**Suspended track drive module: product brief**

**Who and why**
- Builders of small high-speed tracked vehicles want a ready-made running side: track, wheels, springing and driven wheel in one unit that bolts to their own hull.
- The motor, battery and electronics stay in the hull.

**Volume and cost**
- 20 modules a year.
- Mid-priced: cost matters, but builders pay for a track that stays on.

**Performance**
- Carries 50 N of hull.
- Takes 3 N m peak at the driven wheel, forward and reverse, without the track jumping.
- Runs at 3 m/s.
- Every ground wheel has at least 20 mm of vertical travel.
- The springs hold at least twice the standing load at full travel.
- A full bump at any one station must not overstretch or throw the track.

**Limits**
- At most 800 mm long, 260 mm high and 120 mm wide, including the drive connection.
- At most 3.5 kg.

**Fits to the hull**
- Drive enters at the rear, through a flexible coupling with a 25 mm bore that needs 30 mm of length.
- The hull's outriggers are flat bars, 20 mm wide and up to 5 mm thick. They fit from below, each with two M4 holes 12 mm apart and a 3 mm dowel midway.
- The hull keeps the module upright and carries the guards.

**Use and service**
- Dry floors and dry hard ground, with some dust.
- The track comes off without removing a wheel.
- Wheels and bearings can be changed with hand tools, using common metric hardware.

**Making**
- We have a small general workshop with milling, turning, sawing, routing, printing and welding. Outside suppliers do sheet work, casting, moulding, springs and coating.

# The design

**What the track asks of everything else**

I start with the pull. The driven wheel will have a working radius near 40 mm, so 3 N m gives 3 / 0.0398 = 75 N in the track. At 3 m/s a 50 mm road wheel turns at 3000 / (π × 50) = 19 rev/s, about 1,150 rpm. The springs carry the 50 N hull and about 17 N of frame, 67 N in all. None of these loads is large. The hard part is a track that keeps its tension while the wheels under it move.

A moulded rubber track would be quiet, but a mould for a loop about 1.6 m long is hard to pay for at 20 a year. Hinged links need a pin and machined knuckles at every joint. I choose cleats sawn from 10 x 10 x 1 aluminium channel, 50 mm long, strung on two 1.2 mm stainless ropes. Two drilled 4 mm balls fill each gap at each rope. They seat in each other's holes as ball joints and set the pitch at 16.93 mm. There are 93 links. One is a screwed joiner that clamps the four rope ends, so the track opens there. Acetal pegs on the inside run between the paired wheels and keep the track in line.

**Six wheel stations, three springs**

Six pairs of wheels span about 440 mm. At rest on flat ground the track's front ramp holds the first pair off the floor, so five pairs carry the load. Six separate sprung arms would stand about 87 mm apart, while a shock absorber of useful stroke is itself 88 mm or longer, so six laid in a row along the frame would overlap. Instead, three cranks each carry a rocking beam with two axles. On the end beams, 55 and 30.5 mm from the pivot, a 20 mm bump under one axle lifts the pivot by only 7 or 13 mm. That needs three shocks instead of six.

Each crank is a pair of 5 mm acetal plates, 11 mm apart, straddling the spine and the beam so that the load stays central. Acetal routs quickly from sheet with no mould. Because plastic creeps under a bolt, a steel sleeve passes both plates at each pivot and takes the clamping. It turns in a bronze bush with 0.08 mm play.

The shocks are bought model-car units, and their strokes end the cranks' swing. From droop to bump the first bogie pivot rises 26 mm and the others 31 mm. At full bump the front spring gives 175 N on a 64 mm lever. The bogie load acts 88 mm out, so it carries 175 × 64 / 88 = 127 N. By the same working the middle one carries 51 N and the rear one 125 N.

**A narrow spine**

The spine must pass between the crank plates, so it is a 20 x 10 x 1.5 aluminium tube, 570 mm long. A plate frame would need spacers and many more screws. The rear crank's full 11.5 N m on the most heavily drilled section, about 270 mm³, would give 43 MPa. The sprocket, 71 mm behind the last outrigger, adds at most 178 × sin 53° × 71 / 270 = 37 MPa, against 170 MPa yield. The 1.5 mm wall is too thin for threads, so a milled core slides in at each crank. It takes bracket or guide screws and two M4 threads and a dowel hole for an outrigger.

**An idler that yields, but not by a whole link**

With a fixed idler, a crank going to full bump would have to stretch the ropes. I estimate that the idler needs to give way by up to 7.3 mm. Too soft an idler fails the other way: in reverse the top run pulls on it, and the track could then climb the teeth. The track wraps the idler, so the slide sees 75 × (1 + cos 42°) = 131 N.

One spring is meant to do both jobs. It has 1.7 mm wire, an 11.5 mm outside diameter and 16 coils, with a rate of 5.65 N/mm. Fitted at 44.8 mm from 68.5 mm free, it gives 134 N. It sits inside a 16 mm aluminium slide running in an acetal guide. A cross sleeve through a slot stops the slide turning and ends its outward stroke. A clamp collar ends the inward stroke after 8 mm. By then about 8 × 1.74 = 14 mm of track is let out, less than one pitch.

**Driving through the gaps**

The sprockets have fifteen teeth that enter the gaps between cleats by about 7 mm, inboard of the ropes. The flanks stand nearly upright up to the knee, so a slack track does not climb them. Sprockets and idler wheels are turned and milled from acetal rod. Laser-cut rings outside them guide the cleat ends with 1 mm to spare.

An 8 mm stainless shaft runs in two sealed 608 bearings. Cross pins drive the sprockets, and a third pin keys the 25 x 30 mm sleeve that the hull's coupling grips. The worst section is the pin hole of the sprocket next to the sleeve. It sees about 3,000 / 68 = 44 MPa in torsion, and half the track's pull adds up to 140 × 6.5 / 18 = 51 MPa in bending. The idler uses the same bearings.

The spring puts 134 / 1.74 = 77 N in each run. The tight run therefore reaches 77 + 75 = 152 N. With the idler on its collar the spring's 179 N raises that to 103 + 75 = 178 N, or 89 N a rope against 850 N breaking load. The sprocket's bearings then share at most 178 + 103, about 280 N, which is light for a pair of 608s.

Road wheels and return rollers are bought caster wheels. No motor, sensor or cable is on the module; the only lines are the track ropes.

**Putting it together**

Cores go into the spine first, then bushes, brackets, drive block and guide. The tension spring goes in next, as a closed cartridge with its slide. Each far crank plate goes on with its sleeves, then the bogie, then the near plate. Shocks and rollers follow. End wheels are built with their rings and pushed onto their shafts. The track is strung on the bench and wrapped with the idler strapped back. Its ropes are then drawn tight and clamped.

For service, the joiner opens the track. The sprocket pins slip out by hand once the wheels are off, so the bearings can be reached. A key through a hole in the idler ring reaches the collar screw as the track wears.

**Against the brief**

- Length: met, about 723 mm of 800 with the idler fully forward.
- Height: met, about 223 mm standing and 233 mm with the front crank alone at full bump, of 260.
- Width: met, 106 mm of 120 over the drive shaft.
- Mass: met by estimate, about 3 kg of 3.5.
- Wheel travel: met, 26 mm at the first bogie and 31 mm at the others, from droop to full bump. I estimate that only about 16 mm of the first one's travel lies above its loaded height. If the 20 mm counts from there, it is missed and the front spring must be stiffer; the buyer must say.
- Spring reserve: met by calculation. The springs carry 303 N in all. The track ramps, at about 44 and 53 degrees, take up to 115 N of it, which leaves 2.8 times the 67 N.
- 50 N of hull: met, as 303 − 115 = 188 N of springing carries the 67 N.
- 3 N m: the shaft's combined √(51² + 3 × 44²) = 92 MPa is under its 190 MPa yield, the sleeve's pin sees 53 MPa in shear, and the joiner grips each rope end with about 400 N against 89 N. Fatigue at the pin hole is still to be worked out. Track retention is to be tested, because 134 N against 131 N in reverse is a thin margin and hard braking on a grippy floor will find it first. Spring tolerance can use it up, so a stronger spring must be chosen before release.
- Full bump at one station: 8 mm available against an estimated 7.3 mm; to be tested. If it falls short, the collar gap can grow to 9 mm.
- 3 m/s: to be tested, once the heat in the wheel bores is worked out. The casters have plain bores and will need grease, and changing after long fast runs.
- Outriggers: met, M4 threads 12 mm apart and a 3 mm dowel hole midway.
- Drive coupling: met only for a coupling under 51 mm outside. A larger one meets the lugs of the sprocket's guide ring before it covers the sleeve's full 30 mm. The shaft also ends 14 mm past the sleeve, so the buyer must confirm that the coupling suits both.
- Hand-tool service: met. The track opens at its joiner with all wheels in place, and the bearings are a light press fit in a straight bore, so they drive out with a drift.
- Dust: to be tested, as the crank and bogie pivots have no seals.
- Cost: not costed.

I accept some wear parts. The ropes bend at every gap, to a radius near 8 mm on the sprocket, and a bending test must set their life before release. The tension spring reaches about 910 MPa plain shear on the collar, so it must be shot-peened, which isn't in the model yet, and its fatigue life worked out. It should be inspected at each rope change. The rear tyres of the end bogies pass the crank tips by only 1.6 mm, so the tips must be cut true. Alone, the module tips over easily; it relies on the hull.

design.py (build123d, millimetres) builds the pieces and their assembly, and ends with product, the parts list, where each made piece names the folder of its shop programs. Its other words: bodies: what moves as one, the first standing still; joins: how the copies of a body hold; joints: a tree, each at 0 in the pose drawn; stops: copies that meet at the end of a range; loops: pins that close a linkage; couples: gears, screws, belts and cables; springs: their two ends; order: each copy with the way it comes from, and how far; show: about six seconds of the product at work; part_of: the larger machine; carries: the load of its use; yearly: how many are made in a year; spec: the ratings, loads, sizes and flows of such a product. Part 1 of 2:

FILE: design.py
"""Suspended track drive module: one side of a small high-speed tracked vehicle.

A tube spine carries three sprung bell cranks, each with a four-wheel bogie and a pair of return rollers, a sprung idler
in front and a sprocket behind. The track is a row of channel cleats and beads strung on two wire ropes. The motor is in the hull.
X runs rearward, Y across, Z up. A place in the side view is the complex number x + zj, and angles turn from X toward Z.
"""
import cmath
import math
from itertools import pairwise

from build123d import *


NEAR, FAR = SIDES = (-1, 1)
LEAD_IN = 0.4
PRESS = 0.04
MOULDED_PLAY = 0.2  # of a shaft in a moulded bore
M3_CLEAR, M3_CLOSE, M4_CLEAR, M4_CLOSE = 3.4, 3.2, 4.5, 4.2

# Spine; places on it are measured from the pivot of the first crank
SPINE_H, SPINE_W = 20, 10
SPINE_WALL = 1.5
SPINE_FRONT, SPINE_REAR = -86, 484
TRIM = 1.5  # the module stands nose up
CRANK_X = (0, 166, 346)
SPROCKET_X = 502

# A core fills the spine at each crank and holds the threads; places on it are measured from the pivot
CORE_FRONT, CORE_REAR, CORE_CHAMFER, CORE_THREAD_L = -68, 97, 1, 6
CORE_PLAY, CORE_EDGE = 0.5, 0.6  # for the tolerance and the round corners of an extruded bore
BORE_H, BORE_W = (side - 2 * SPINE_WALL for side in (SPINE_H, SPINE_W))
CORE_H, CORE_W = BORE_H - CORE_PLAY, BORE_W - CORE_PLAY

# The hull's three outriggers, 20 wide and up to 5 thick, bolt under the spine behind the cranks: two M4 and a 3 mm dowel each
MOUNT_SCREWS, MOUNT_THREAD, MOUNT_THREAD_L, MOUNT_DOWEL_D = (79, 91), 4, 10, 3
MOUNT_DOWEL = sum(MOUNT_SCREWS) / 2

# Cranks; places on a plate are measured from its pivot
PLATE_T, PLATE_GAP, PLATE_EDGE = 5, 11, 1  # the plates are faced to size, as sleeves and axles count on their thickness
PLATE_FACE = PLATE_GAP / 2 + PLATE_T
BOGIE_PIN, ROLLER_PIN, LEG_SPACER = 62 - 95j, 57 + 35j, 58 - 78j
UPPER_HOLE, UPPER_ROW, UPPER_COUNT = 31 + 27j, 222, 4
LOWER_HOLE, LOWER_ROW, LOWER_COUNT = 61 - 66j, 103, 5
ROW_PITCH = 5.6
TIP_R = 7  # the leg's tip lies in the plane of the tyres, and is kept small so that they run clear of it
PLATE_CORNERS = [(0j, 10.5), (29.5 - 57.5j, -10), (BOGIE_PIN, TIP_R), (51 - 62j, 16), (55.5 - 43.5j, 5.5), (57.5 - 30j, -5.5),
                 (62 + 14j, -8), (ROLLER_PIN, 11), (39 + 37j, -4), (31 + 25j, 7.5), (22 + 19j, 7), (10 + 15.5j, -4)]
WINDOW_CORNERS = [(26.5 - 4.5j, 3), (41 - 17j, 3), (41 + 5j, 3)]
SPACER_D = 7
# The shocks end each crank's swing, at BUMP with their rubbers squeezed; the front one does so sooner, as its lever shortens
DROOP, BUMP = -3, (18, 21, 21)
FIRST_CRANK, SECOND_CRANK = 0, -2  # as the module stands

# Pivots of cranks and bogies
BUSH_D, BUSH_BORE, BUSH_L = 10, 7, 10.5
PIVOT_PLAY = 0.08

# Bogies; places on a beam are measured from its pivot
BEAM_T, BEAM_R, BEAM_END_R, BEAM_CORNER = 10, 10, 9, 2
END_AXLES, MIDDLE_AXLES = (-55 - 14j, 30.5 - 14j), (-48 - 14j, 37 - 14j)
BEAM_NOTCH, BEAM_NOTCH_R = (-7 - 14j, 4 - 14j), 4
# The flanks of a beam's saddle meet the leg spacer and end its rock, which is measured from the crank plate's X
# Within these stops no tyre reaches another, a crank plate, the front shock or the sprocket, wherever the cranks stand
END_SADDLE, END_ROCK = [(3.5 + 13.5j, 3), (-7.5 + 14.5j, -6)], (-41.5, 7.5)
MIDDLE_SADDLE, MIDDLE_ROCK = [(6.5 + 12.5j, 3), (-6.5 + 15j, -6)], (-42.2, 19.7)
AXLES, ROCK = (END_AXLES, MIDDLE_AXLES, END_AXLES), (END_ROCK, MIDDLE_ROCK, END_ROCK)
WHEEL_D, WHEEL_W, WHEEL_HUB_D, WHEEL_HUB_L, WHEEL_BORE, WHEEL_RIBS = 50, 16, 31, 17.2, 8, 8
AXLE_L, AXLE_SHOULDERS, AXLE_THREAD = 62, 45.6, 5
RELIEF_W, RELIEF_DEPTH = 1.5, 0.7
ROLLER_D, ROLLER_W, ROLLER_HUB_D, ROLLER_HUB_L, ROLLER_BORE, ROLLER_RIBS = 42, 13, 27, 14, 6, 6
ROLLER_ROOM, ROLLER_HOLE, ROLLER_THREAD_L, ROLLER_DRILL_L = 14.5, 5.9, 7, 9
ROLLER_END = PLATE_FACE + ROLLER_ROOM

# Shocks and their brackets; lengths along a shock are measured from the eye in its cap
BRACKET_EYE, BRACKET_R, BRACKET_TOE, BRACKET_BASE, BRACKET_GAP = 12.5, 4, -13, 2, 7
BRACKET_SCREWS = (-6, 0.5)
LOWER_BRACKET, UPPER_BRACKET = -14, -56  # from a crank's pivot
BRACKET_X = (CRANK_X[1] + LOWER_BRACKET, CRANK_X[1] + UPPER_BRACKET, CRANK_X[2] + UPPER_BRACKET)
EYE_BORE, EYE_D, EYE_PLAY = 5, 9, 0.4
CAP_D, CAP_FROM, CYLINDER_D = 20, 6, 16
FRONT_CAP_TO, UPPER_CAP_TO = 16, 21
CAP_GROOVE_AT, CAP_GROOVE_W, CAP_GROOVE_DEPTH = 14, 0.8, 0.4
COLLAR_W, COLLAR_TO = 4, (31, 26, 26)
FOOT_L, FOOT_SEAT, FOOT_FLANGE, FOOT_NECK_D = 22, 20, 2, 7
SHOCK_BORE, SHOCK_ROD_D, PISTON_T, SEAL_D, SEAL_W, SEAL_CORD, SEAL_FROM_END = 13, 3.5, 2.5, 6.9, 2.4, 2, 2.4
RUBBER_D, RUBBER_TIP_D, RUBBER_L, RUBBER_SQUEEZE = 13, 11, 4, 1
FRONT_SEAT_D, UPPER_SEAT_D = 23, 22
# Springs: wire, outside diameter, active coils, and free length
# At full bump they carry 125, 50 and 125 N at the bogies, over four times the 67 N of hull and frame; the red one also holds the track's pull
FRONT_SPRING, WHITE_SPRING, RED_SPRING = (2.3, 22.5, 6, 56), (2.5, 22, 5, 44), (3.2, 23, 5, 43.5)
TENSION_SPRING = (1.7, 11.5, 16, 68.5)  # 134 N as fitted: it holds the idler against the track's pull in reverse, and yields to a bump

# Tensioner
IDLER_X, IDLER_Z = -114, 22
GUIDE_X, GUIDE_L, GUIDE_D, GUIDE_PLAY, GUIDE_CHAMFER = -48, 48, 25, 0.2, 1.5
GUIDE_REAR = 28  # from the cross bolt, which stands at GUIDE_X
GUIDE_FLAT, GUIDE_SCREWS = IDLER_Z - SPINE_H / 2, (UPPER_BRACKET + BRACKET_SCREWS[0] - GUIDE_X, 16.5)
GUIDE_SPOT, GUIDE_SPOT_W = 11.2, 10  # the flat that sinks the washer
SLIDE_D, SLIDE_END = 16, -5
SLIDE_BORE, SPRING_BORE = 10, 12
SLIDE_OUT, SLIDE_IN, SLOT_W, CROSS_D, CROSS_HOLE = 13.5, 10, 6.3, 6, 6.1
SOCKET_D, SOCKET_PRESS, SOCKET_DEPTH, SOCKET_CHAMFER, CARRIER_TAIL = 15.5, 0.05, 16, 0.2, 30
SLIDE_L, SPIGOT_L = SLIDE_END - IDLER_X - CARRIER_TAIL, SOCKET_DEPTH - 0.5
SLOT_L, SLOT_X = SLIDE_OUT + SLIDE_IN + CROSS_D, GUIDE_X - IDLER_X - CARRIER_TAIL + (SLIDE_OUT - SLIDE_IN) / 2
SEAT_D, SEAT_L, SEAT_SPIGOT_D, SEAT_SPIGOT_L = 11.7, 3.5, 7.5, 5
SEAT_STEP = SLOT_X + SLOT_L / 2 - CROSS_D + 0.2  # the spring's bore ends here and keeps the seat in
# A collar on the slide meets the guide after STOP_GAP: the idler gives way to a full bump, but lets out less than one link of track
STOP_D, STOP_BORE, STOP_W, STOP_GAP, STOP_SLIT = 20, SLIDE_D + 0.03, 6, 8, 1.5
STOP_EARS_W, STOP_EARS_TOP, STOP_EARS_R, STOP_BOLT = 12, 17, 3.5, 13.5

# Bearing heads of idler and sprocket
BEARING_BORE, BEARING_D, BEARING_W, BEARING_RINGS = 8, 22, 7, (12.5, 13)  # 608-2RS
HEAD_D, HEAD_W, NECK_H, NECK_R = 30, 20, 20, 7
HEAD_BORE = BEARING_D - 0.02  # N7
STOP_SCREW_L, LOCK_GROOVE_W = 5, 3.4
BLOCK_SHOULDER = SPINE_REAR - SPROCKET_X
BEARING_GAP, BEARING_SPACER_D = HEAD_W - 2 * BEARING_W, 11
PLUG_L, PLUG_BOLTS, PLUG_CORNER = 30, (-26, -40), 0.8
PLUG_PLAY = 0.2  # the plug is milled this much under the bore of each batch of tube
CROSS_PIN_D, CROSS_PIN_L, CROSS_PIN_Y, SLEEVE_PIN_Y = 3, 18, 12.5, 29.5
PIN_HOLE = CROSS_PIN_D + 0.03  # the pins slip in by hand, and the slots that cover them keep them in
PIN_SLOT_L, PIN_SLOT_W = CROSS_PIN_L + CROSS_PIN_D + 0.5, CROSS_PIN_D + 0.05
PIN_SLOT_DEPTH = CROSS_PIN_Y - HEAD_W / 2 + CROSS_PIN_D / 2 + 0.2

# Idler wheels and sprockets; heights are measured outward from the bearing
IDLER_D, IDLER_TURN = 70, 185
BOSS_D, BOSS_H, RIM_TOP, CROWN_TOP, HUB_TOP = 12, 1, 10, 13, 14
CROWN_FOOT_D, CROWN_D, HUB_D, RIM_CHAMFER = 48, 42, 13, 1
POCKET_D, POCKET_DEPTH, POCKET_R, RIBS, RIB_T = 31, 6, 1.6, 6, 2
FACE_GROOVE_D, FACE_GROOVE_W, FACE_GROOVE_DEPTH = 35, 1.6, 0.8
TEETH, TOOTH_W, TOOTH_R = 15, 4.5, 1.6
# Diameter and thickness of a tooth at its root, knee and tip; up to the knee its flanks stand nearly upright, so a slack track doesn't climb them
TOOTH = ((71.5, 5.2), (81, 4.8), (89, 2.2))
TOOTH_TIP_D = TOOTH[-1][0]
GAP_DEPTH = TOOTH_W + 0.5
SPROCKET_TURN = 79
RING_T, RING_Y, RING_BORE, RING_LUG_D = 1.5, 26, 59, 9
IDLER_RING_D, DRIVE_RING_D, RING_HOLES, RING_HOLE_D, RING_HOLE_EDGE = 86, 94, 24, 7.5, 5.8
RING_SCREWS, RING_SCREW_CIRCLE, RING_SPACER_D = 7, 60, 6
COUNTERBORE_D, COUNTERBORE_DEPTH = 6, 5.5
IDLER_AXLE_L, IDLER_SHOULDERS, IDLER_THREAD = 68, 46, 6
SHAFT_NEAR, SHAFT_FAR, SHAFT_THREAD_L, SHAFT_CHAMFER = 68, 38, 14, 0.8
SLEEVE_D, SLEEVE_L = 25, 30
SPANNER_HOLE_D, SPANNER_HOLE_Z, SPANNER_HOLE_TURN, SPANNER_HOLE_DEPTH = 2.5, 8, 145, 4
SHAFT_HOLES = (-CROSS_PIN_Y, CROSS_PIN_Y, SLEEVE_PIN_Y)  # the last pin keys the sleeve
SLEEVE_SLOT_DEPTH = PIN_SLOT_DEPTH + SLEEVE_PIN_Y - CROSS_PIN_Y - HUB_TOP

# Track; heights on a link are measured outward from the ropes
CLEAT_L, CLEAT_W, CLEAT_WALL, CLEAT_BEVEL = 50, 10, 1, 45
ROPE_D, ROPE_Y, ROPE_H, ROPE_HOLE = 1.2, 19, 2.5, 2  # 7x19 stainless, 0.85 kN
BEAD_D = 4  # drilled balls; each seats in the holes of its neighbours as a ball joint, so the ropes bend freely and are pinched nowhere
BEAD_L = math.sqrt(BEAD_D ** 2 - ROPE_HOLE ** 2)
BEAD_X = (CLEAT_W + BEAD_L) / 2  # from the middle of its cleat
LINKS, PITCH = 93, CLEAT_W + 2 * BEAD_L
PEG_D, PEG_H = 7.5, 8.5
LINK_BEND = 42
TRACK_PLAY = 0.3
SPROCKET_D = PITCH / math.tan(math.pi / TEETH) - 2 * ROPE_H
DRUM_D = SPROCKET_D - 2 * TRACK_PLAY
TOOTH_LAG = math.degrees(BEAD_L / 2 / (SPROCKET_D / 2 + ROPE_H))  # from the middle of a bead to the middle of its gap

# The joiner takes the place of one cleat: the four rope ends turn into its grooves and are drawn tight, and two screwed caps clamp them.
# Each end is gripped over 15 mm and holds about 400 N, against 75 N at the rated torque
JOINER_LINK, GROOVE_Y, GROOVE_W, GROOVE_DEPTH = 89, 2.8, 1.5, ROPE_D / 2
GROOVE_R = CLEAT_W / 2 - GROOVE_Y
JOINER_SCREWS, JOINER_CAP_FROM, JOINER_CAP_T, JOINER_SINK_D = (7.5, 15), 4.5, 5, 6.8
JOINER_CAP_TO = CLEAT_L / 2 - ROPE_H - ROPE_D / 2

# Standard parts: head diameter and height; width across flats, height of the hexagon and of the lock nut; bore, outside and thickness
PAN_HEAD, CAP_HEAD_D = {3: (5.6, 2.4), 4: (8, 3.1)}, {3: 5.5, 4: 7}
NUT = {3: (5.5, 2.4, 4), 4: (7, 3.2, 5), 5: (8, 4.7, 6.2), 6: (10, 5.2, 7), 8: (13, 6.8, 9.2)}
WASHER = {3: (3.2, 7, 0.5), 4: (4.3, 9, 0.8), 5: (5.3, 10, 1), 6: (6.4, 12, 1.6), 8: (8.4, 16, 1.6)}
LARGE_WASHER = (8.4, 24, 2)
CLINCH_D, CLINCH_H, CLINCH_SHANK_D, CLINCH_SHANK_L = 6.3, 1.5, 4.2, 0.9  # self-clinching nut M3
COARSE = {3: 0.5, 4: 0.7, 5: 0.8, 6: 1, 8: 1.25}

# Turned sleeves: outside, bore, length and edge break
CRANK_SPACER = (SPACER_D, 3, PLATE_GAP, 0.2)  # tapped M3
PIVOT_SLEEVE = (BUSH_BORE - PIVOT_PLAY, M4_CLOSE, 2 * PLATE_FACE, 0.3)  # through both plates, so the bolt clamps steel only
CROSS_SLEEVE = (CROSS_D, M4_CLOSE, GUIDE_FLAT + GUIDE_SPOT, 0.2)  # keeps the cross bolt from squeezing the guide tube
CAP_SLEEVE, FOOT_SLEEVE = ((EYE_BORE - MOULDED_PLAY, M3_CLOSE, length, 0.2) for length in (BRACKET_GAP, PLATE_GAP))
BEARING_SPACER = (BEARING_SPACER_D, BEARING_BORE + 0.2, BEARING_GAP, 0.2)
DRIVE_SLEEVE = (SLEEVE_D, BEARING_BORE + 0.2, SLEEVE_L, 0.5)
RING_SPACER = (RING_SPACER_D, M3_CLOSE, RING_Y - HEAD_W / 2 - RIM_TOP, 0.2)
PEG = (PEG_D, M3_CLOSE, PEG_H, 0.4)

# Bushes: outside, bore and length, and the floor of the stop's groove
PIVOT_BUSH = (BUSH_D + PRESS, BUSH_BORE, BUSH_L)
BEARING_STOP, STOP_GROOVE_D = (BEARING_D - PIVOT_PLAY, 16, BEARING_GAP), 19

STANDING = (Align.CENTER, Align.CENTER, Align.MIN)
HANGING = (Align.CENTER, Align.CENTER, Align.MAX)


# ---------------------------------------------------------------- geometry of the side view
def turn(angle):
    return cmath.rect(1, math.radians(angle))


def bearing_of(line):
    return math.degrees(cmath.phase(line))


def wrapped(angle):
    return (angle + 180) % 360 - 180


def xy(place):
    return place.real, place.imag


def xyz(place, y=0):
    return place.real, y, place.imag


def at(place, angle=0):
    return Pos(*xyz(place)) * Rot(0, -angle, 0)


def facing(side, y):
    """A place y from the middle plane, with Z pointing out to that side."""
    return Pos(0, side * y, 0) * Rot(-90 * side, 0, 0)


def row(first, angle, count):
    return [first + k * ROW_PITCH * turn(angle) for k in range(count)]


def outline(corners):
    """A face bounded by arcs (centre, radius; negative if hollow), taken anticlockwise, and the tangents between them."""
    tangents = []
    for (a, ra), (b, rb) in pairwise([*corners, corners[0]]):
        out = turn(bearing_of(b - a) - math.degrees(math.acos((ra - rb) / abs(b - a))))
        tangents.append((a + ra * out, b + rb * out))
    edges = []
    for (start, end), (after, _) in pairwise([*tangents, tangents[0]]):
        edges += [Edge.make_line(xy(start), xy(end)), Edge.make_tangent_arc(xy(end), xy(end - start), xy(after))]
    return Face(Wire(edges))


# ---------------------------------------------------------------- the stance
AXLE_Z = CLEAT_W + WHEEL_D / 2
ORIGIN = 1j * (AXLE_Z - MIDDLE_AXLES[0].imag - ((CRANK_X[1] + BOGIE_PIN * turn(SECOND_CRANK)) * turn(-TRIM)).imag)


def on_spine(place):
    return ORIGIN + place * turn(-TRIM)


def on_crank(k, angle, place):
    return on_spine(CRANK_X[k] + place * turn(angle))


def tilt_to(pivot, arm, height):
    """The tilt that brings the end of this arm to that height."""
    slope = math.degrees(math.asin((height - pivot.imag) / abs(arm)))
    return wrapped((slope if arm.real > 0 else 180 - slope) - bearing_of(arm))


CRANKS = (FIRST_CRANK, SECOND_CRANK, TRIM + tilt_to(on_spine(CRANK_X[2]), BOGIE_PIN, AXLE_Z - END_AXLES[0].imag))
PIVOTS = [on_crank(k, angle, BOGIE_PIN) for k, angle in enumerate(CRANKS)]
TILTS = (tilt_to(PIVOTS[0], END_AXLES[1], AXLE_Z), 0, 0)  # the track holds the first pair of wheels off the floor
SHOCK_HOLES = (LOWER_HOLE, UPPER_HOLE, UPPER_HOLE)
BRACKET_FOOT = [x + 1j * side * SPINE_H / 2 for x, side in zip(BRACKET_X, (-1, 1, 1))]
CAP_EYES = [on_spine(foot + 1j * math.copysign(BRACKET_EYE, foot.imag)) for foot in BRACKET_FOOT]


def shock_line(k, angle):
    """From the eye in the cap to the eye in the foot, with the crank at that angle."""
    return on_crank(k, angle, SHOCK_HOLES[k]) - CAP_EYES[k]


SHOCK_LINES = [shock_line(k, angle) for k, angle in enumerate(CRANKS)]
SHOCK_LONG = [abs(shock_line(k, DROOP)) for k in range(3)]
SHOCK_SHORT = [abs(shock_line(k, BUMP[k])) for k in range(3)]
SPRING_FITTED = [abs(line) - FOOT_SEAT - collar for line, collar in zip(SHOCK_LINES, COLLAR_TO)]


# ---------------------------------------------------------------- the lay of the track
def heading_round(pin, centre, diameter, hugs):
    """The heading of a link from this pin that keeps the wheel on its right; where the track hugs a wheel, its cleats lie square on it."""
    reach, radius = abs(centre - pin), diameter / 2 + ROPE_H
    off = math.asin(min(radius / reach, 1))
    if hugs:
        off = max(off, math.acos(min((reach ** 2 + 0.75 * PITCH ** 2 - radius ** 2) / (2 * reach * PITCH), 1)))
    return bearing_of(centre - pin) + math.degrees(off)


def bogie_wheels(k, angle, tilt):
    return [on_crank(k, angle, BOGIE_PIN) + axle * turn(tilt) for axle in AXLES[k]]


def road_wheels(cranks, tilts):
    return [centre for k in range(3) for centre in bogie_wheels(k, cranks[k], tilts[k])]


def track_pins(road, cranks, idler_x, sprocket):
    """The middles of the beads that the links hinge on, from a tooth of the sprocket once round, forward along the ground."""
    drive = on_spine(SPROCKET_X)
    wheels = [(drive, SPROCKET_D, True), *((centre, WHEEL_D, True) for centre in reversed(road)),
              (on_spine(idler_x + 1j * IDLER_Z), IDLER_D + 2 * TRACK_PLAY, True),
              *((on_crank(k, cranks[k], ROLLER_PIN), ROLLER_D, False) for k in range(3)), (drive, SPROCKET_D, True)]
    floor = min(centre.imag for centre in road) - WHEEL_D / 2 - ROPE_H
    pins = [drive + PITCH / 2 / math.sin(math.pi / TEETH) * turn(sprocket + TOOTH_LAG - n * 360 / TEETH) for n in (0, 1)]
    while len(pins) <= LINKS:
        pin = pins[-1]
        heading = heading_round(pin, *wheels[0])
        while (len(wheels) > 1 and abs(pin - wheels[0][0]) < math.hypot(wheels[0][1] / 2 + ROPE_H, PITCH)
               and 0 <= wrapped(heading_round(pin, *wheels[1]) - heading) < 120):
            wheels.pop(0)
            heading = heading_round(pin, *wheels[0])
        step, drop = PITCH * turn(heading), floor - pin.imag
        if step.imag < drop:
            step = complex(math.copysign(math.sqrt(PITCH ** 2 - drop ** 2), step.real), drop)
        pins.append(pin + step)
    return pins


def lay(road, cranks, sprocket=SPROCKET_TURN):
    """Where the spring pushes the idler to, so that the track closes, and the track's pins then."""
    front, rear = IDLER_X - 2 * SLIDE_OUT, IDLER_X + 2 * SLIDE_IN
    for _ in range(24):
        middle = (front + rear) / 2
        pins = track_pins(road, cranks, middle, sprocket)
        overlap = ((pins[-1] - pins[0]) / (pins[-1] - pins[-2])).real
        front, rear = (front, middle) if overlap > 0 else (middle, rear)
    return middle, pins


def bends(pins):
    """The heading of the first link, and how far each further one turns from the last."""
    headings = [bearing_of(b - a) for a, b in pairwise(pins)]
    return [headings[0], *(wrapped(b - a) for a, b in pairwise(headings))]


ROAD = road_wheels(CRANKS, TILTS)
IDLER_AT, PINS = lay(ROAD, CRANKS)
BENDS = bends(PINS)
KINKS = [wrapped(-sum(BENDS[1:])), *BENDS[1:]]  # the bend at each pin
SLIDE_FROM = IDLER_X + CARRIER_TAIL - SOCKET_DEPTH  # the floor of the carrier's socket
SEAT_FACE = -CROSS_D / 2 - SEAT_L  # from the cross bolt
TENSION_FITTED = GUIDE_X + SEAT_FACE - (SLIDE_FROM + IDLER_AT - IDLER_X)


# ---------------------------------------------------------------- frame
def spine_holes():
    """The upright holes of the spine: x, the wall (1 top, -1 bottom) and the diameter."""
    holes = [(x, 1, M3_CLEAR) for x in CRANK_X]
    for foot in BRACKET_FOOT:
        wall = round(math.copysign(1, foot.imag))
        holes += [(foot.real + wall * x, wall, M3_CLEAR) for x in BRACKET_SCREWS]
    holes += [(GUIDE_X + x, wall, M3_CLEAR) for x in GUIDE_SCREWS for wall in SIDES]
    holes += [(GUIDE_X, wall, M4_CLOSE) for wall in SIDES]
    holes += [(crank + x, -1, M4_CLEAR) for crank in CRANK_X for x in MOUNT_SCREWS]
    holes += [(crank + MOUNT_DOWEL, -1, MOUNT_DOWEL_D) for crank in CRANK_X]
    return holes + [(SPROCKET_X + x, wall, M3_CLOSE) for x in PLUG_BOLTS for wall in SIDES]


def make_spine():
    with BuildPart() as spine:
        with BuildSketch(Plane.YZ.offset(SPINE_FRONT)):
            Rectangle(SPINE_W, SPINE_H)
            Rectangle(SPINE_W - 2 * SPINE_WALL, SPINE_H - 2 * SPINE_WALL, mode=Mode.SUBTRACT)
        extrude(amount=SPINE_REAR - SPINE_FRONT)
        with Locations(Plane.XZ), Locations(*[(x, 0) for x in CRANK_X]):
            Hole(BUSH_D / 2)
        for x, wall, diameter in spine_holes():
            with Locations((x, 0, wall * SPINE_H / 2)):
                Cylinder(diameter / 2, 4 * SPINE_WALL, mode=Mode.SUBTRACT)
    return spine.part


def core_threads():
    """The M3 holes through a core: x, and the edge (1 top, -1 bottom) from which each is tapped. One pattern serves all three cranks."""
    return [*((UPPER_BRACKET + x, 1) for x in BRACKET_SCREWS), (GUIDE_X + GUIDE_SCREWS[1], 1), *((LOWER_BRACKET - x, -1) for x in BRACKET_SCREWS)]


def core_outline():
    with BuildSketch() as face:
        with Locations((CORE_FRONT, 0)):
            Rectangle(CORE_REAR - CORE_FRONT, CORE_H, align=(Align.MIN, Align.CENTER))
        chamfer(face.vertices(), CORE_CHAMFER)
    return face.sketch


def make_spine_core():
    """Slides into the spine, backs its walls, takes the hull's screws and is pinned by the crank's bush"""
    face = core_outline()
    with BuildPart() as core:
        extrude(face, amount=CORE_W / 2, both=True)
        chamfer(core.edges().filter_by(Plane.XY), CORE_EDGE)
        Hole((BUSH_D + CORE_PLAY) / 2)
        with Locations(Plane((0, CORE_H / 2, 0), (1, 0, 0), (0, 1, 0))):
            with Locations(*[(x, 0) for x in MOUNT_SCREWS]):
                CounterBoreHole(MOUNT_THREAD / 2, M4_CLEAR / 2, CORE_H - MOUNT_THREAD_L)
            with Locations((MOUNT_DOWEL, 0)):
                Hole(M3_CLEAR / 2)
        for x, edge in core_threads():
            with Locations(Plane((x, -edge * CORE_H / 2, 0), (1, 0, 0), (0, -edge, 0))):
                CounterBoreHole(3 / 2, M3_CLEAR / 2, CORE_H - CORE_THREAD_L)
        with Locations(Plane.XZ):
            Cylinder(3 / 2, CORE_H, align=HANGING, mode=Mode.SUBTRACT)
            with Locations((GUIDE_X, 0)):
                Hole(M4_CLEAR / 2)
    return core.part


def make_shock_bracket():
    with BuildPart() as bracket:
        with BuildSketch(Plane.XZ):
            eye, toe = 1j * BRACKET_EYE, BRACKET_TOE + 1j * BRACKET_BASE
            tangent = eye + BRACKET_R * turn(bearing_of(toe - eye) - math.degrees(math.acos(BRACKET_R / abs(toe - eye))))
            with BuildLine():
                Polyline(xy(tangent), xy(toe), (BRACKET_TOE, 0), (BRACKET_R, 0), xy(eye + BRACKET_R))
                RadiusArc(xy(eye + BRACKET_R), xy(tangent), -BRACKET_R)
            make_face()
            with Locations(xy(eye)):
                Circle(M3_CLOSE / 2, mode=Mode.SUBTRACT)
        extrude(amount=SPINE_W / 2, both=True)
        with Locations((0, 0, BRACKET_BASE)):
            Box(-2 * BRACKET_TOE, BRACKET_GAP, 2 * BRACKET_EYE, align=STANDING, mode=Mode.SUBTRACT)
        with Locations(*[(x, 0, BRACKET_BASE) for x in BRACKET_SCREWS]):
            Hole(M3_CLOSE / 2)
    return bracket.part


def head_outline(tail):
    """The round head and the neck that runs from it along X."""
    with BuildSketch() as head:
        Circle(HEAD_D / 2)
        with Locations((tail / 2, 0)):
            Rectangle(abs(tail), NECK_H)
        fillet([v for v in head.vertices() if 0 < v.X / tail < 0.99 and abs(v.Y) > 1], NECK_R)
    return head.sketch


def bearing_head(tail):
    """One bore for two 608 bearings, and a tapped hole for the screw that locks the stop between them."""
    head = head_outline(tail)
    with BuildPart() as part:
        extrude(head, amount=HEAD_W / 2, both=True)
        Hole(HEAD_BORE / 2)
        chamfer([edge for edge in part.edges().filter_by(GeomType.CIRCLE) if math.isclose(edge.radius, HEAD_BORE / 2)], LEAD_IN)
        with Locations(Plane.XZ):
            Cylinder(3 / 2, HEAD_D, align=STANDING, mode=Mode.SUBTRACT)
    return part.part


def plug_section():
    with BuildSketch() as section:
        Rectangle(BORE_H - PLUG_PLAY, BORE_W - PLUG_PLAY)
        chamfer(section.vertices(), PLUG_CORNER)
    return section.sketch


def make_drive_block():
    """Carries the sprocket's bearings; its plug goes into the end of the spine"""
    head, section = bearing_head(BLOCK_SHOULDER), plug_section()
    with BuildPart() as block:
        add(head)
        with BuildSketch(Plane.YZ.offset(BLOCK_SHOULDER)):
            add(section)
        extrude(amount=-PLUG_L)
        chamfer(block.faces().sort_by(Axis.X)[0].edges(), 2 * LEAD_IN)
        with Locations(Plane.XZ), Locations(*[(x, 0) for x in PLUG_BOLTS]):
            Hole(M3_CLOSE / 2)
    return block.part


# ---------------------------------------------------------------- cranks and bogies
def tube(outside, bore, length, edge):
    """A turned sleeve that stands on z = 0, with its outer edges broken."""
    with BuildPart() as sleeve:
        Cylinder(outside / 2, length, align=STANDING)
        chamfer(sleeve.edges().filter_by(GeomType.CIRCLE), edge)
        Hole(bore / 2)
    return sleeve.part


def plate_holes(lower_row):
    """The holes of a crank plate by their diameter."""
    shock = row(UPPER_HOLE, UPPER_ROW, UPPER_COUNT) + (row(LOWER_HOLE, LOWER_ROW, LOWER_COUNT) if lower_row else [])
    return {BUSH_BORE: [0j, BOGIE_PIN], ROLLER_HOLE: [ROLLER_PIN], M3_CLOSE: [*shock, LEG_SPACER]}


def crank_plate(lower_row):
    with BuildPart() as plate:
        with BuildSketch():
            add(outline(PLATE_CORNERS))
            add(outline(WINDOW_CORNERS), mode=Mode.SUBTRACT)
        extrude(amount=PLATE_T)
        fillet(plate.edges().filter_by(Plane.XY), PLATE_EDGE)
        for diameter, places in plate_holes(lower_row).items():
            with Locations(*map(xy, places)):
                Hole(diameter / 2)
    return plate.part


def make_front_crank_plate():
    return crank_plate(lower_row=True)


def make_crank_plate():
    return crank_plate(lower_row=False)


def make_crank_spacer():
    return tube(*CRANK_SPACER)


def plain_bush(outside, bore, length):
    with BuildPart() as bush:
        Cylinder(outside / 2, length, align=STANDING)
        chamfer(bush.edges().filter_by(GeomType.CIRCLE), LEAD_IN)
        with Locations((0, 0, length)):
            CounterSinkHole(bore / 2, bore / 2 + LEAD_IN, counter_sink_angle=90)
    return bush.part


def make_pivot_bush():
    """The tip of the lock screw stands in its oil hole as a dowel, and stays clear of the sleeve"""
    blank = plain_bush(*PIVOT_BUSH)
    with BuildPart() as bush:
        add(blank)
        with Locations(Plane.XZ.shift_origin((0, 0, BUSH_L / 2))):
            Cylinder(M3_CLEAR / 2, BUSH_D, align=HANGING, mode=Mode.SUBTRACT)
    return bush.part


def make_pivot_sleeve():
    return tube(*PIVOT_SLEEVE)


def make_roller_axle():
    """Its collar spaces the plates, and its journals pass through them and carry the rollers"""
    with BuildPart() as part:
        Cylinder((ROLLER_BORE - MOULDED_PLAY) / 2, 2 * ROLLER_END)
        chamfer(part.edges().filter_by(GeomType.CIRCLE), LEAD_IN)
        Cylinder(SPACER_D / 2, PLATE_GAP)
        with Locations(*[Plane((0, 0, end * ROLLER_END), z_dir=(0, 0, end)) for end in SIDES]):
            CounterBoreHole((3 - COARSE[3]) / 2, 3 / 2, ROLLER_THREAD_L, ROLLER_DRILL_L)
    return part.part


def beam_corners(axles, saddle):
    inset = BEAM_END_R - BEAM_CORNER
    front, rear = [[(pin + pin / abs(pin) * inset * (1 + across), BEAM_CORNER) for across in (-1j, 1j)] for pin in axles]
    return [*front, *((centre, -BEAM_NOTCH_R) for centre in BEAM_NOTCH), *rear, *saddle]


def bogie_beam(axles, saddle):
    with BuildPart() as beam:
        with BuildSketch():
            add(outline(beam_corners(axles, saddle)))
        extrude(amount=BEAM_T)
        with Locations((0, 0, BEAM_T)):
            CounterSinkHole(BUSH_D / 2, BUSH_D / 2 + LEAD_IN, counter_sink_angle=90)
            with Locations(*map(xy, axles)):
                CounterSinkHole(WHEEL_BORE / 2, WHEEL_BORE / 2 + LEAD_IN, counter_sink_angle=90)
        with Locations(Plane.XZ.shift_origin((0, 0, BEAM_T / 2))):
            Cylinder(3 / 2, 2 * BEAM_R, align=STANDING, mode=Mode.SUBTRACT)
    return beam.part


def make_bogie_beam():
    return bogie_beam(END_AXLES, END_SADDLE)


def make_middle_bogie_beam():
    return bogie_beam(MIDDLE_AXLES, MIDDLE_SADDLE)


def stud_profile(length, shoulders, diameter, thread):
    """Radius and height along one end of an axle, from its shoulder to its tip."""
    root, shoulder, tip = thread / 2 - RELIEF_DEPTH, shoulders / 2, length / 2
    return [(diameter / 2, shoulder - LEAD_IN), (diameter / 2 - LEAD_IN, shoulder), (root, shoulder), (root, shoulder + RELIEF_W),
            (thread / 2, shoulder + RELIEF_W), (thread / 2, tip - RELIEF_DEPTH), (root, tip), (0, tip)]


def axle(half):
    with BuildPart() as part:
        with BuildSketch(Plane.XZ):
            Polygon(*[(r, -z) for r, z in reversed(half)], *half, align=None)
        revolve(axis=Axis.Z)
    return part.part


ROAD_AXLE = [((WHEEL_BORE + PRESS) / 2, BEAM_T / 2 - 0.5), ((WHEEL_BORE - MOULDED_PLAY) / 2, BEAM_T / 2),
             *stud_profile(AXLE_L, AXLE_SHOULDERS, WHEEL_BORE - MOULDED_PLAY, AXLE_THREAD)]
IDLER_AXLE = stud_profile(IDLER_AXLE_L, IDLER_SHOULDERS, BEARING_BORE, IDLER_THREAD)


def make_road_axle():
    return axle(ROAD_AXLE)


def caster_tyre(diameter, width, hub_d):
    with BuildPart() as tyre:
        Cylinder(diameter / 2, width)
        fillet(tyre.edges().filter_by(GeomType.CIRCLE), width / 6)
        Hole(hub_d / 2)
    return tyre.part


def caster_hub(hub_d, width, length, bore, ribs):
    with BuildPart() as hub:
        Cylinder(hub_d / 2, width)
        with BuildSketch(Plane.XY.offset(1.5)):
            Circle(hub_d / 2 - 1.5)
            Circle(bore / 2 + 2, mode=Mode.SUBTRACT)
            with PolarLocations(hub_d / 4, ribs):
                Rectangle(hub_d / 2, 1.3, mode=Mode.SUBTRACT)
        pockets = extrude(amount=width, mode=Mode.PRIVATE)
        add([pockets, pockets.mirror(Plane.XY)], mode=Mode.SUBTRACT)
        Cylinder(bore / 2 + 1.8, length)
        Hole(bore / 2)
    return hub.part


def make_road_tyre():
    return caster_tyre(WHEEL_D, WHEEL_W, WHEEL_HUB_D)


def make_road_hub():
    return caster_hub(WHEEL_HUB_D, WHEEL_W, WHEEL_HUB_L, WHEEL_BORE, WHEEL_RIBS)


def make_roller_tyre():
    return caster_tyre(ROLLER_D, ROLLER_W, ROLLER_HUB_D)


def make_roller_hub():
    return caster_hub(ROLLER_HUB_D, ROLLER_W, ROLLER_HUB_L, ROLLER_BORE, ROLLER_RIBS)


# ---------------------------------------------------------------- shocks: bought model-car units, along Z
def cylinder_end(k):
    """At full bump the foot squeezes its rubber against this end."""
    return SHOCK_SHORT[k] - FOOT_L - RUBBER_L + RUBBER_SQUEEZE


def rod_length(k):
    """From the foot's eye to the piston's top, which is just clear of the cap at full bump."""
    return SHOCK_SHORT[k] - CAP_FROM - 4


def shock_cap(end, grooved=False):
    with BuildPart() as cap:
        with Locations((0, 0, CAP_FROM)):
            Cylinder(CAP_D / 2, end - CAP_FROM, align=STANDING)
        fillet(cap.edges().sort_by(Axis.Z)[0], 3)
        if grooved:
            with BuildSketch(Plane.XZ), Locations((CAP_D / 2, CAP_GROOVE_AT)):
                Rectangle(2 * CAP_GROOVE_DEPTH, CAP_GROOVE_W)
            revolve(axis=Axis.Z, mode=Mode.SUBTRACT)
        with BuildSketch(Plane.XZ):
            Circle(EYE_D / 2)
            Rectangle(EYE_D, CAP_FROM + 1, align=(Align.CENTER, Align.MIN))
            Circle(EYE_BORE / 2, mode=Mode.SUBTRACT)
        extrude(amount=(BRACKET_GAP - EYE_PLAY) / 2, both=True)
        with Locations((0, 0, CAP_FROM + 3)):
            Cylinder(CYLINDER_D / 2, end, align=STANDING, mode=Mode.SUBTRACT)
    return cap.part


def shock_cylinder(k):
    end, floor = cylinder_end(k), SHOCK_LONG[k] - rod_length(k) + PISTON_T
    with BuildPart() as cylinder:
        with Locations((0, 0, CAP_FROM + 3)):
            Cylinder(CYLINDER_D / 2, end - CAP_FROM - 3, align=STANDING)
        chamfer(cylinder.edges().sort_by(Axis.Z)[-1], 1.5)
        Cylinder(SHOCK_BORE / 2, floor, align=STANDING, mode=Mode.SUBTRACT)
        Cylinder(SHOCK_ROD_D / 2 + 0.03, end, align=STANDING, mode=Mode.SUBTRACT)
        with Locations((0, 0, end - SEAL_FROM_END)):
            Cylinder(SEAL_D / 2, SEAL_W, mode=Mode.SUBTRACT)
    return cylinder.part


def make_shock_seal():
    with BuildPart() as seal:
        Torus((SEAL_D + SHOCK_ROD_D) / 4, SEAL_CORD / 2)
    return seal.part


def make_bump_rubber():
    """Sits on the rod against the foot; drawn from the foot's eye."""
    with BuildPart() as rubber:
        with Locations((0, 0, -FOOT_L)):
            Cone(RUBBER_TIP_D / 2, RUBBER_D / 2, RUBBER_L, align=HANGING)
            Hole(SHOCK_ROD_D / 2)
    return rubber.part


def shock_collar(seat_d, face):
    with BuildPart() as collar:
        with Locations((0, 0, face)):
            Cylinder(seat_d / 2, COLLAR_W, align=HANGING)
        with PolarLocations(seat_d / 2 + 0.4, 20):
            Hole(0.9)
        Hole(CYLINDER_D / 2)
    return collar.part


def shock_rod(k):
    """Rod and drilled piston, drawn from the foot's eye."""
    with BuildPart() as rod:
        with Locations((0, 0, -rod_length(k))):
            Cylinder(SHOCK_BORE / 2 - 0.05, PISTON_T, align=STANDING)
            with PolarLocations(SHOCK_BORE / 3, 4):
                Hole(0.6)
            Cylinder(SHOCK_ROD_D / 2, rod_length(k) - FOOT_L / 2, align=STANDING)
    return rod.part


def shock_foot(seat_d):
    """Rod end and spring seat, drawn from the eye."""
    with BuildPart() as foot:
        with BuildSketch(Plane.XZ):
            Polygon((0, 0), (0, -FOOT_L / 2), (SHOCK_ROD_D / 2, -FOOT_L / 2), (SHOCK_ROD_D / 2, -FOOT_L), (CYLINDER_D / 2, -FOOT_L),
                    (CYLINDER_D / 2, -FOOT_SEAT), (seat_d / 2, -FOOT_SEAT), (seat_d / 2, FOOT_FLANGE - FOOT_SEAT),
                    (FOOT_NECK_D / 2, 2.5 * FOOT_FLANGE - FOOT_SEAT), (FOOT_NECK_D / 2, 0), align=None)
        revolve(axis=Axis.Z)
        Cylinder(EYE_D / 2, PLATE_GAP - EYE_PLAY, rotation=(90, 0, 0))
        with Locations(Plane.XZ):
            Hole(EYE_BORE / 2)
    return foot.part


def make_front_shock_cap():
    return shock_cap(FRONT_CAP_TO, grooved=True)


def make_front_shock_cylinder():
    return shock_cylinder(0)


def make_front_shock_collar():
    return shock_collar(FRONT_SEAT_D, COLLAR_TO[0])


def make_front_shock_rod():
    return shock_rod(0)


def make_front_shock_foot():
    return shock_foot(FRONT_SEAT_D)


def make_upper_shock_cap():
    return shock_cap(UPPER_CAP_TO)


def make_upper_shock_cylinder():
    return shock_cylinder(1)


def make_upper_shock_collar():
    return shock_collar(UPPER_SEAT_D, COLLAR_TO[1])


def make_upper_shock_rod():
    return shock_rod(1)


def make_upper_shock_foot():
    return shock_foot(UPPER_SEAT_D)


def make_cap_sleeve():
    return tube(*CAP_SLEEVE)


def make_foot_sleeve():
    return tube(*FOOT_SLEEVE)


def coil(spring, fitted):
    wire, outside, *_ = spring
    with BuildPart() as room:
        Cylinder(outside / 2, fitted, align=STANDING)
        Hole(outside / 2 - wire)
    return room.part


def make_front_spring():
    return coil(FRONT_SPRING, SPRING_FITTED[0])


def make_white_spring():
    return coil(WHITE_SPRING, SPRING_FITTED[1])


def make_red_spring():
    return coil(RED_SPRING, SPRING_FITTED[2])


# ---------------------------------------------------------------- tensioner: tubes along X
def make_tension_spring():
    return coil(TENSION_SPRING, TENSION_FITTED)


def make_guide_tube():
    with BuildPart() as guide:
        with Locations(Plane.YZ.offset(GUIDE_REAR)):
            Cylinder(GUIDE_D / 2, GUIDE_L, align=HANGING)
        chamfer(guide.edges().filter_by(GeomType.CIRCLE), GUIDE_CHAMFER)
        with Locations(Plane.YZ):
            Hole((SLIDE_D + GUIDE_PLAY) / 2)
        split(bisect_by=Plane.XY.offset(-GUIDE_FLAT), keep=Keep.TOP)
        with Locations((0, 0, GUIDE_SPOT)):
            Box(GUIDE_SPOT_W, GUIDE_D, GUIDE_D, align=STANDING, mode=Mode.SUBTRACT)
        Hole(CROSS_HOLE / 2)
        with Locations(*[(x, 0) for x in GUIDE_SCREWS]):
            Cylinder(M3_CLOSE / 2, GUIDE_D, align=HANGING, mode=Mode.SUBTRACT)
    return guide.part


def make_cross_sleeve():
    return tube(*CROSS_SLEEVE)


def make_slide_tube():
    """Drawn from the shoulder that meets the carrier; the cross sleeve stands in its slot."""
    spigot = (SOCKET_D + SOCKET_PRESS) / 2
    with BuildPart() as slide:
        with BuildSketch():
            Polygon((-SPIGOT_L, SPRING_BORE / 2), (SEAT_STEP, SPRING_BORE / 2), (SEAT_STEP, SLIDE_BORE / 2), (SLIDE_L, SLIDE_BORE / 2),
                    (SLIDE_L, SLIDE_D / 2 - LEAD_IN), (SLIDE_L - LEAD_IN, SLIDE_D / 2),
                    (0, SLIDE_D / 2), (0, spigot), (LEAD_IN - SPIGOT_L, spigot), (-SPIGOT_L, spigot - LEAD_IN), align=None)
        revolve(axis=Axis.X)
        with BuildSketch(), Locations((SLOT_X, 0)):
            SlotOverall(SLOT_L, SLOT_W)
        extrude(amount=SLIDE_D, both=True, mode=Mode.SUBTRACT)
    return slide.part


def make_spring_seat():
    """Its flat back bears on the cross sleeve, whichever way it is turned"""
    with BuildPart() as seat:
        Cylinder(SEAT_D / 2, SEAT_L, align=STANDING)
        chamfer(seat.edges().sort_by(Axis.Z)[0], LEAD_IN)
        Cylinder(SEAT_SPIGOT_D / 2, SEAT_L + SEAT_SPIGOT_L, align=STANDING)
        chamfer(seat.edges().sort_by(Axis.Z)[-1], 1)
    return seat.part


def stop_outline():
    with BuildSketch() as face:
        Circle(STOP_D / 2)
        Rectangle(STOP_EARS_W, STOP_EARS_TOP, align=(Align.CENTER, Align.MIN))
        fillet([v for v in face.vertices() if 1 < v.Y < STOP_D / 2], STOP_EARS_R)
    return face.sketch


def make_stop_collar():
    """Slit, and drawn shut on the slide by one screw"""
    face = stop_outline()
    with BuildPart() as collar:
        extrude(face, amount=STOP_W / 2, both=True)
        Hole(STOP_BORE / 2)
        Box(STOP_SLIT, STOP_EARS_TOP, STOP_W, align=(Align.CENTER, Align.MIN, Align.CENTER), mode=Mode.SUBTRACT)
        with Locations(Plane((STOP_EARS_W / 2, STOP_BOLT, 0), z_dir=(1, 0, 0))):
            CounterBoreHole(3 / 2, M3_CLEAR / 2, STOP_EARS_W / 2)
    return collar.part


def make_idler_carrier():
    """Carries the idler's bearings on the front end of the slide"""
    head = bearing_head(CARRIER_TAIL)
    with BuildPart() as carrier:
        add(head)
        with Locations(Plane.YZ.offset(CARRIER_TAIL)):
            CounterSinkHole(SOCKET_D / 2, SOCKET_D / 2 + SOCKET_CHAMFER, SOCKET_DEPTH, 90)
    return carrier.part


# ---------------------------------------------------------------- idler and sprocket
def make_idler_axle():
    return axle(IDLER_AXLE)


def make_drive_shaft():
    """M8 at both ends; the near end is the stub, with the sleeve that the hull's drive turns."""
    with BuildPart() as shaft:
        with Locations((0, 0, -SHAFT_FAR)):
            Cylinder(BEARING_BORE / 2, SHAFT_FAR + SHAFT_NEAR, align=STANDING)
        chamfer(shaft.edges().filter_by(GeomType.CIRCLE), SHAFT_CHAMFER)
        with Locations(Plane.YZ), Locations(*[(0, z) for z in SHAFT_HOLES]):
            Hole(PIN_HOLE / 2)
    return shaft.part


def make_bearing_spacer():
    return tube(*BEARING_SPACER)


def make_bearing_stop():
    """The tip of a set screw stands in its groove"""
    blank = plain_bush(*BEARING_STOP)
    with BuildPart() as stop:
        add(blank)
        with BuildSketch(Plane.XZ), Locations((STOP_GROOVE_D / 2, BEARING_GAP / 2)):
            Rectangle(BEARING_D, LOCK_GROOVE_W, align=(Align.MIN, Align.CENTER))
        revolve(axis=Axis.Z, mode=Mode.SUBTRACT)
    return stop.part

def make_drive_sleeve():
    """A pin spanner holds it by its radial hole. The hull's flexible coupling grips it, and the slot in its inner end drives a cross pin"""
    blank = tube(*DRIVE_SLEEVE)
    with BuildPart() as sleeve:
        add(blank)
        with BuildSketch():
            SlotOverall(PIN_SLOT_L, PIN_SLOT_W)
        extrude(amount=SLEEVE_SLOT_DEPTH, mode=Mode.SUBTRACT)
        out = turn(SPANNER_HOLE_TURN)
        with Locations(Plane((*xy(SLEEVE_D / 2 * out), SPANNER_HOLE_Z), z_dir=(*xy(out), 0))):
            Hole(SPANNER_HOLE_D / 2, SPANNER_HOLE_DEPTH)
    return sleeve.part


def make_ring_spacer():
    return tube(*RING_SPACER)


def wheel_pockets():
    with BuildSketch() as pockets:
        Circle(POCKET_D / 2)
        Circle(HUB_D / 2, mode=Mode.SUBTRACT)
        with PolarLocations(POCKET_D / 4, RIBS, start_angle=180 / RIBS):
            Rectangle(POCKET_D / 2 + 1, RIB_T, mode=Mode.SUBTRACT)
        fillet(pockets.vertices(), POCKET_R)
    return pockets.sketch


def wheel_profile(drum, flange=0):
    """Diameter and height down the outside of a red wheel, from its hub to its back."""
    rim = [(drum, BOSS_H + TOOTH_W), (flange, BOSS_H + TOOTH_W)] if flange else []
    return [(HUB_D, HUB_TOP), (HUB_D, CROWN_TOP), (CROWN_D, CROWN_TOP), (CROWN_FOOT_D, RIM_TOP), (drum - 2 * RIM_CHAMFER, RIM_TOP),
            (drum, RIM_TOP - RIM_CHAMFER), *rim, (flange or drum, BOSS_H)]


def red_wheel(profile):
    """A drum with a ribbed crown; its boss bears on the bearing's inner ring."""
    pockets = wheel_pockets()
    with BuildPart() as wheel:
        with BuildSketch(Plane.XZ):
            back = [(BOSS_D, BOSS_H), (BOSS_D, 0), (BEARING_BORE, 0), (BEARING_BORE, HUB_TOP)]
            Polygon(*[(d / 2, z) for d, z in reversed(profile + back)], align=None)
            with Locations((FACE_GROOVE_D / 2 + FACE_GROOVE_W / 2, CROWN_TOP)):
                Rectangle(FACE_GROOVE_W, 2 * FACE_GROOVE_DEPTH, mode=Mode.SUBTRACT)
        revolve(axis=Axis.Z)
        with BuildSketch(Plane.XY.offset(CROWN_TOP - POCKET_DEPTH)):
            add(pockets)
        extrude(amount=HUB_TOP, mode=Mode.SUBTRACT)
        with Locations(Plane((0, 0, BOSS_H), (1, 0, 0), (0, 0, -1))), PolarLocations(RING_SCREW_CIRCLE / 2, RING_SCREWS):
            CounterBoreHole(M3_CLOSE / 2, COUNTERBORE_D / 2, COUNTERBORE_DEPTH)
    return wheel.part


def tooth_gap():
    """The corners of the gap after the first tooth, from outside down one flank and up the next."""
    root, knee, tip = (complex(diameter, -thickness) / 2 for diameter, thickness in TOOTH)
    flank = [tip + (tip - knee) / 2, knee, root]
    return [*flank, *(corner.conjugate() * turn(-360 / TEETH) for corner in reversed(flank))]


def make_idler_wheel():
    return red_wheel(wheel_profile(IDLER_D))


def make_sprocket():
    """The teeth enter the gaps between the cleats, inboard of the ropes, and a cross pin drives it"""
    wheel = red_wheel(wheel_profile(DRUM_D, TOOTH_TIP_D))
    with BuildPart() as sprocket:
        add(wheel)
        with BuildSketch(Plane.XY.offset(BOSS_H)) as gaps:
            for k in range(TEETH):
                Polygon(*[xy(corner * turn(k * 360 / TEETH)) for corner in reversed(tooth_gap())], align=None)
            fillet([v for v in gaps.vertices() if math.hypot(v.X, v.Y) < DRUM_D / 2], TOOTH_R)
        extrude(amount=GAP_DEPTH, mode=Mode.SUBTRACT)
        with BuildSketch():
            SlotOverall(PIN_SLOT_L, PIN_SLOT_W)
        extrude(amount=PIN_SLOT_DEPTH, mode=Mode.SUBTRACT)
    return sprocket.part


def guide_ring(diameter):
    """Guides the track by the ends of its cleats."""
    with BuildPart() as ring:
        with BuildSketch() as face:
            Circle(diameter / 2)
            Circle(RING_BORE / 2, mode=Mode.SUBTRACT)
            with PolarLocations(RING_SCREW_CIRCLE / 2, RING_SCREWS):
                Circle(RING_LUG_D / 2)
            fillet([v for v in face.vertices() if abs(math.hypot(v.X, v.Y) - RING_BORE / 2) < 0.01], 2)
            with PolarLocations(RING_SCREW_CIRCLE / 2, RING_SCREWS):
                Circle(M3_CLEAR / 2, mode=Mode.SUBTRACT)
            with PolarLocations(diameter / 2 - RING_HOLE_EDGE, RING_HOLES):
                Circle(RING_HOLE_D / 2, mode=Mode.SUBTRACT)
        extrude(amount=RING_T)
    return ring.part


def make_idler_ring():
    return guide_ring(IDLER_RING_D)


def make_drive_ring():
    return guide_ring(DRIVE_RING_D)


# ---------------------------------------------------------------- track: Z outward
def make_cleat():
    """Sawn from channel; it lies across the track."""
    with BuildPart() as cleat:
        with BuildSketch(Plane.XZ), Locations((0, -ROPE_H)):
            Trapezoid(CLEAT_L, CLEAT_W, CLEAT_BEVEL, align=(Align.CENTER, Align.MIN))
        extrude(amount=CLEAT_W / 2, both=True)
        with Locations((0, 0, CLEAT_WALL - ROPE_H)):
            Box(CLEAT_L, CLEAT_W - 2 * CLEAT_WALL, CLEAT_W, align=STANDING, mode=Mode.SUBTRACT)
        Hole(CLINCH_SHANK_D / 2)
        with Locations(Plane.XZ), Locations(*[(side * ROPE_Y, 0) for side in SIDES]):
            Hole(ROPE_HOLE / 2)
    return cleat.part


def make_peg():
    return tube(*PEG)


def make_bead():
    """Two fill each gap: they set the pitch, and pass the teeth's push from cleat to cleat up to the joiner."""
    with BuildPart() as bead:
        Sphere(BEAD_D / 2)
        Hole(ROPE_HOLE / 2)
    return bead.part


def joiner_groove(side):
    """The corners of the groove that takes both ropes' ends on that side of the joiner."""
    mouth, run = side * (CLEAT_W / 2 + 1), side * GROOVE_Y
    return [complex(x, y) for x, y in ((-ROPE_Y, mouth), (-ROPE_Y, run), (ROPE_Y, run), (ROPE_Y, mouth))]


def make_joiner_bar():
    """The wheels run on its back, so its screws are sunk"""
    with BuildPart() as bar:
        Box(CLEAT_L, CLEAT_W, ROPE_H, align=HANGING)
        for side in SIDES:
            corners = [(*xy(corner), GROOVE_W / 2 - GROOVE_DEPTH) for corner in joiner_groove(side)]
            with BuildLine() as path:
                FilletPolyline(*corners, radius=GROOVE_R)
            with BuildSketch(Plane(corners[0], (1, 0, 0), (0, side, 0))):
                Circle(GROOVE_W / 2)
            sweep(path=path.wire(), mode=Mode.SUBTRACT)
        Hole(3 / 2)
        with Locations(Plane((0, 0, -ROPE_H), (1, 0, 0), (0, 0, -1))), Locations(*[(side * x, 0) for side in SIDES for x in JOINER_SCREWS]):
            CounterSinkHole(M3_CLOSE / 2, JOINER_SINK_D / 2, counter_sink_angle=90)
    return bar.part


def make_joiner_cap():
    """Bears on two rope ends alone, either side of its screws"""
    with BuildPart() as cap:
        with BuildSketch(Plane.XZ), Locations((JOINER_CAP_FROM, 0)):
            Trapezoid(JOINER_CAP_TO - JOINER_CAP_FROM, JOINER_CAP_T, 90, CLEAT_BEVEL, align=(Align.MIN, Align.MIN))
        extrude(amount=CLEAT_W / 2, both=True)
        with Locations(*[(x, 0) for x in JOINER_SCREWS]):
            Hole(3 / 2)
    return cap.part


def make_rope():
    """From the joiner once round through all cleats."""
    first = (PINS[JOINER_LINK + 1] - PINS[JOINER_LINK]) / PITCH
    start, end = (PINS[JOINER_LINK + 1] + first * (side * CLEAT_W / 2 - BEAD_X) for side in (FAR, NEAR))
    bent = [n for n in (*range(JOINER_LINK + 1, LINKS), *range(JOINER_LINK + 1)) if abs(KINKS[n]) > 0.01]
    corners, free = [start, *(PINS[n] for n in bent), end], BEAD_L / 2
    ways = [(b - a) / abs(b - a) for a, b in pairwise(corners)]
    with BuildPart() as rope:
        with BuildLine() as path:
            here = start
            for corner, (before, after) in zip(corners[1:], pairwise(ways)):
                Line(xyz(here), xyz(corner - free * before))
                here = corner + free * after
                TangentArc(xyz(corner - free * before), xyz(here), tangent=xyz(before))
            Line(xyz(here), xyz(end))
        with BuildSketch(Plane(xyz(start), z_dir=xyz(first))):
            Circle(ROPE_D / 2)
        sweep(path=path.wire())
    return rope.part


def make_rope_end():
    with BuildPart() as end:
        with BuildLine() as path:
            bend = TangentArc((CLEAT_W / 2, ROPE_Y), (GROOVE_Y, ROPE_Y - GROOVE_R), tangent=(-1, 0))
            Line(bend @ 1, (GROOVE_Y, JOINER_CAP_FROM))
        with BuildSketch(Plane.YZ.shift_origin((0, ROPE_Y, 0)).offset(CLEAT_W / 2)):
            Circle(ROPE_D / 2)
        sweep(path=path.wire())
    return end.part


# ---------------------------------------------------------------- standard parts
def pan_screw(size, length):
    head_d, head_h = PAN_HEAD[size]
    with BuildPart() as screw:
        Cylinder(head_d / 2, head_h, align=STANDING)
        chamfer(screw.edges().sort_by(Axis.Z)[-1], head_h / 3)
        Cylinder(size / 2, length, align=HANGING)
        with Locations((0, 0, head_h)):
            for angle in (0, 90):
                Box(head_d / 2, size / 5, head_h / 2, rotation=(0, 0, angle), align=HANGING, mode=Mode.SUBTRACT)
    return screw.part


def socket_screw(size, length):
    with BuildPart() as screw:
        Cylinder(CAP_HEAD_D[size] / 2, size, align=STANDING)
        Cylinder(size / 2, length, align=HANGING)
        with BuildSketch(Plane.XY.offset(size)):
            RegularPolygon(size / 3, 6, major_radius=False)
        extrude(amount=-0.4 * size, mode=Mode.SUBTRACT)
    return screw.part


def countersunk_screw(size, length):
    head_d = 2.24 * size
    with BuildPart() as screw:
        Cone(size / 2, head_d / 2, (head_d - size) / 2, align=HANGING)
        Cylinder(size / 2, length, align=HANGING)
        with BuildSketch():
            RegularPolygon(size / 3, 6, major_radius=False)
        extrude(amount=-0.4 * size, mode=Mode.SUBTRACT)
    return screw.part


def set_screw(size, length):
    with BuildPart() as screw:
        Cylinder(size / 2, length, align=HANGING)
        chamfer(screw.edges().sort_by(Axis.Z)[0], size / 6)
        with BuildSketch():
            RegularPolygon(size / 4, 6, major_radius=False)
        extrude(amount=-0.4 * length, mode=Mode.SUBTRACT)
    return screw.part


def nylon_nut(size):
    flats, height, locked = NUT[size]
    with BuildPart() as part:
        with BuildSketch():
            RegularPolygon(flats / 2, 6, major_radius=False)
        extrude(amount=height)
        Cylinder(0.47 * flats, locked, align=STANDING)
        chamfer(part.edges().sort_by(Axis.Z)[-1], flats / 14)
        Hole(size / 2)
    return part.part


def clinch_nut():
    """No spanner fits inside a cleat, so the peg's nut is pressed into its web"""
    with BuildPart() as nut:
        Cylinder(CLINCH_D / 2, CLINCH_H, align=STANDING)
        Cylinder(CLINCH_SHANK_D / 2, CLINCH_SHANK_L, align=HANGING)
        Hole(3 / 2)
    return nut.part


def plain_ring(bore, outside, width):
    with BuildPart() as ring:
        Cylinder(outside / 2, width, align=STANDING)
        Hole(bore / 2)
    return ring.part


def make_cross_pin():
    with BuildPart() as pin:
        Cylinder(CROSS_PIN_D / 2, CROSS_PIN_L, align=STANDING)
    return pin.part


# ---------------------------------------------------------------- where everything stands
SPINE = at(ORIGIN, -TRIM)
CRANK = [at(on_spine(x), angle - TRIM) for x, angle in zip(CRANK_X, CRANKS)]
BOGIE = [at(pivot, tilt) for pivot, tilt in zip(PIVOTS, TILTS)]
PIVOT = CRANK + [crank * at(BOGIE_PIN) for crank in CRANK]
SEATS = [SPINE * at(x) for x in CRANK_X] + [bogie * at(0j, 180) for bogie in BOGIE]  # Z points to the lock screw
LOCK = [seat * at(1j * height) for seat, height in zip(SEATS, [SPINE_H / 2] * 3 + [BEAM_R] * 3)]
ROAD_AXLES = [bogie * at(pin) for bogie, pins in zip(BOGIE, AXLES) for pin in pins]
ROLLERS = [crank * at(ROLLER_PIN) for crank in CRANK]
LEGS = [crank * at(LEG_SPACER) for crank in CRANK]
BRACKETS = [SPINE * at(foot, 0 if foot.imag > 0 else 180) for foot in BRACKET_FOOT]
CAPS = [at(eye, bearing_of(line) - 90) for eye, line in zip(CAP_EYES, SHOCK_LINES)]
FEET = [cap * Pos(0, 0, abs(line)) for cap, line in zip(CAPS, SHOCK_LINES)]
GUIDE = SPINE * at(GUIDE_X + 1j * IDLER_Z)
CARRIER = SPINE * at(IDLER_AT + 1j * IDLER_Z)
GUIDE_FRONT = GUIDE * at(GUIDE_REAR - GUIDE_L)
STOP = GUIDE_FRONT * at(-STOP_GAP - STOP_W / 2) * Rot(90, -90, 0)  # its ears stand up
BLOCK = SPINE * at(SPROCKET_X)
ENDS = [CARRIER * at(0j, IDLER_TURN), at(on_spine(SPROCKET_X), SPROCKET_TURN)]
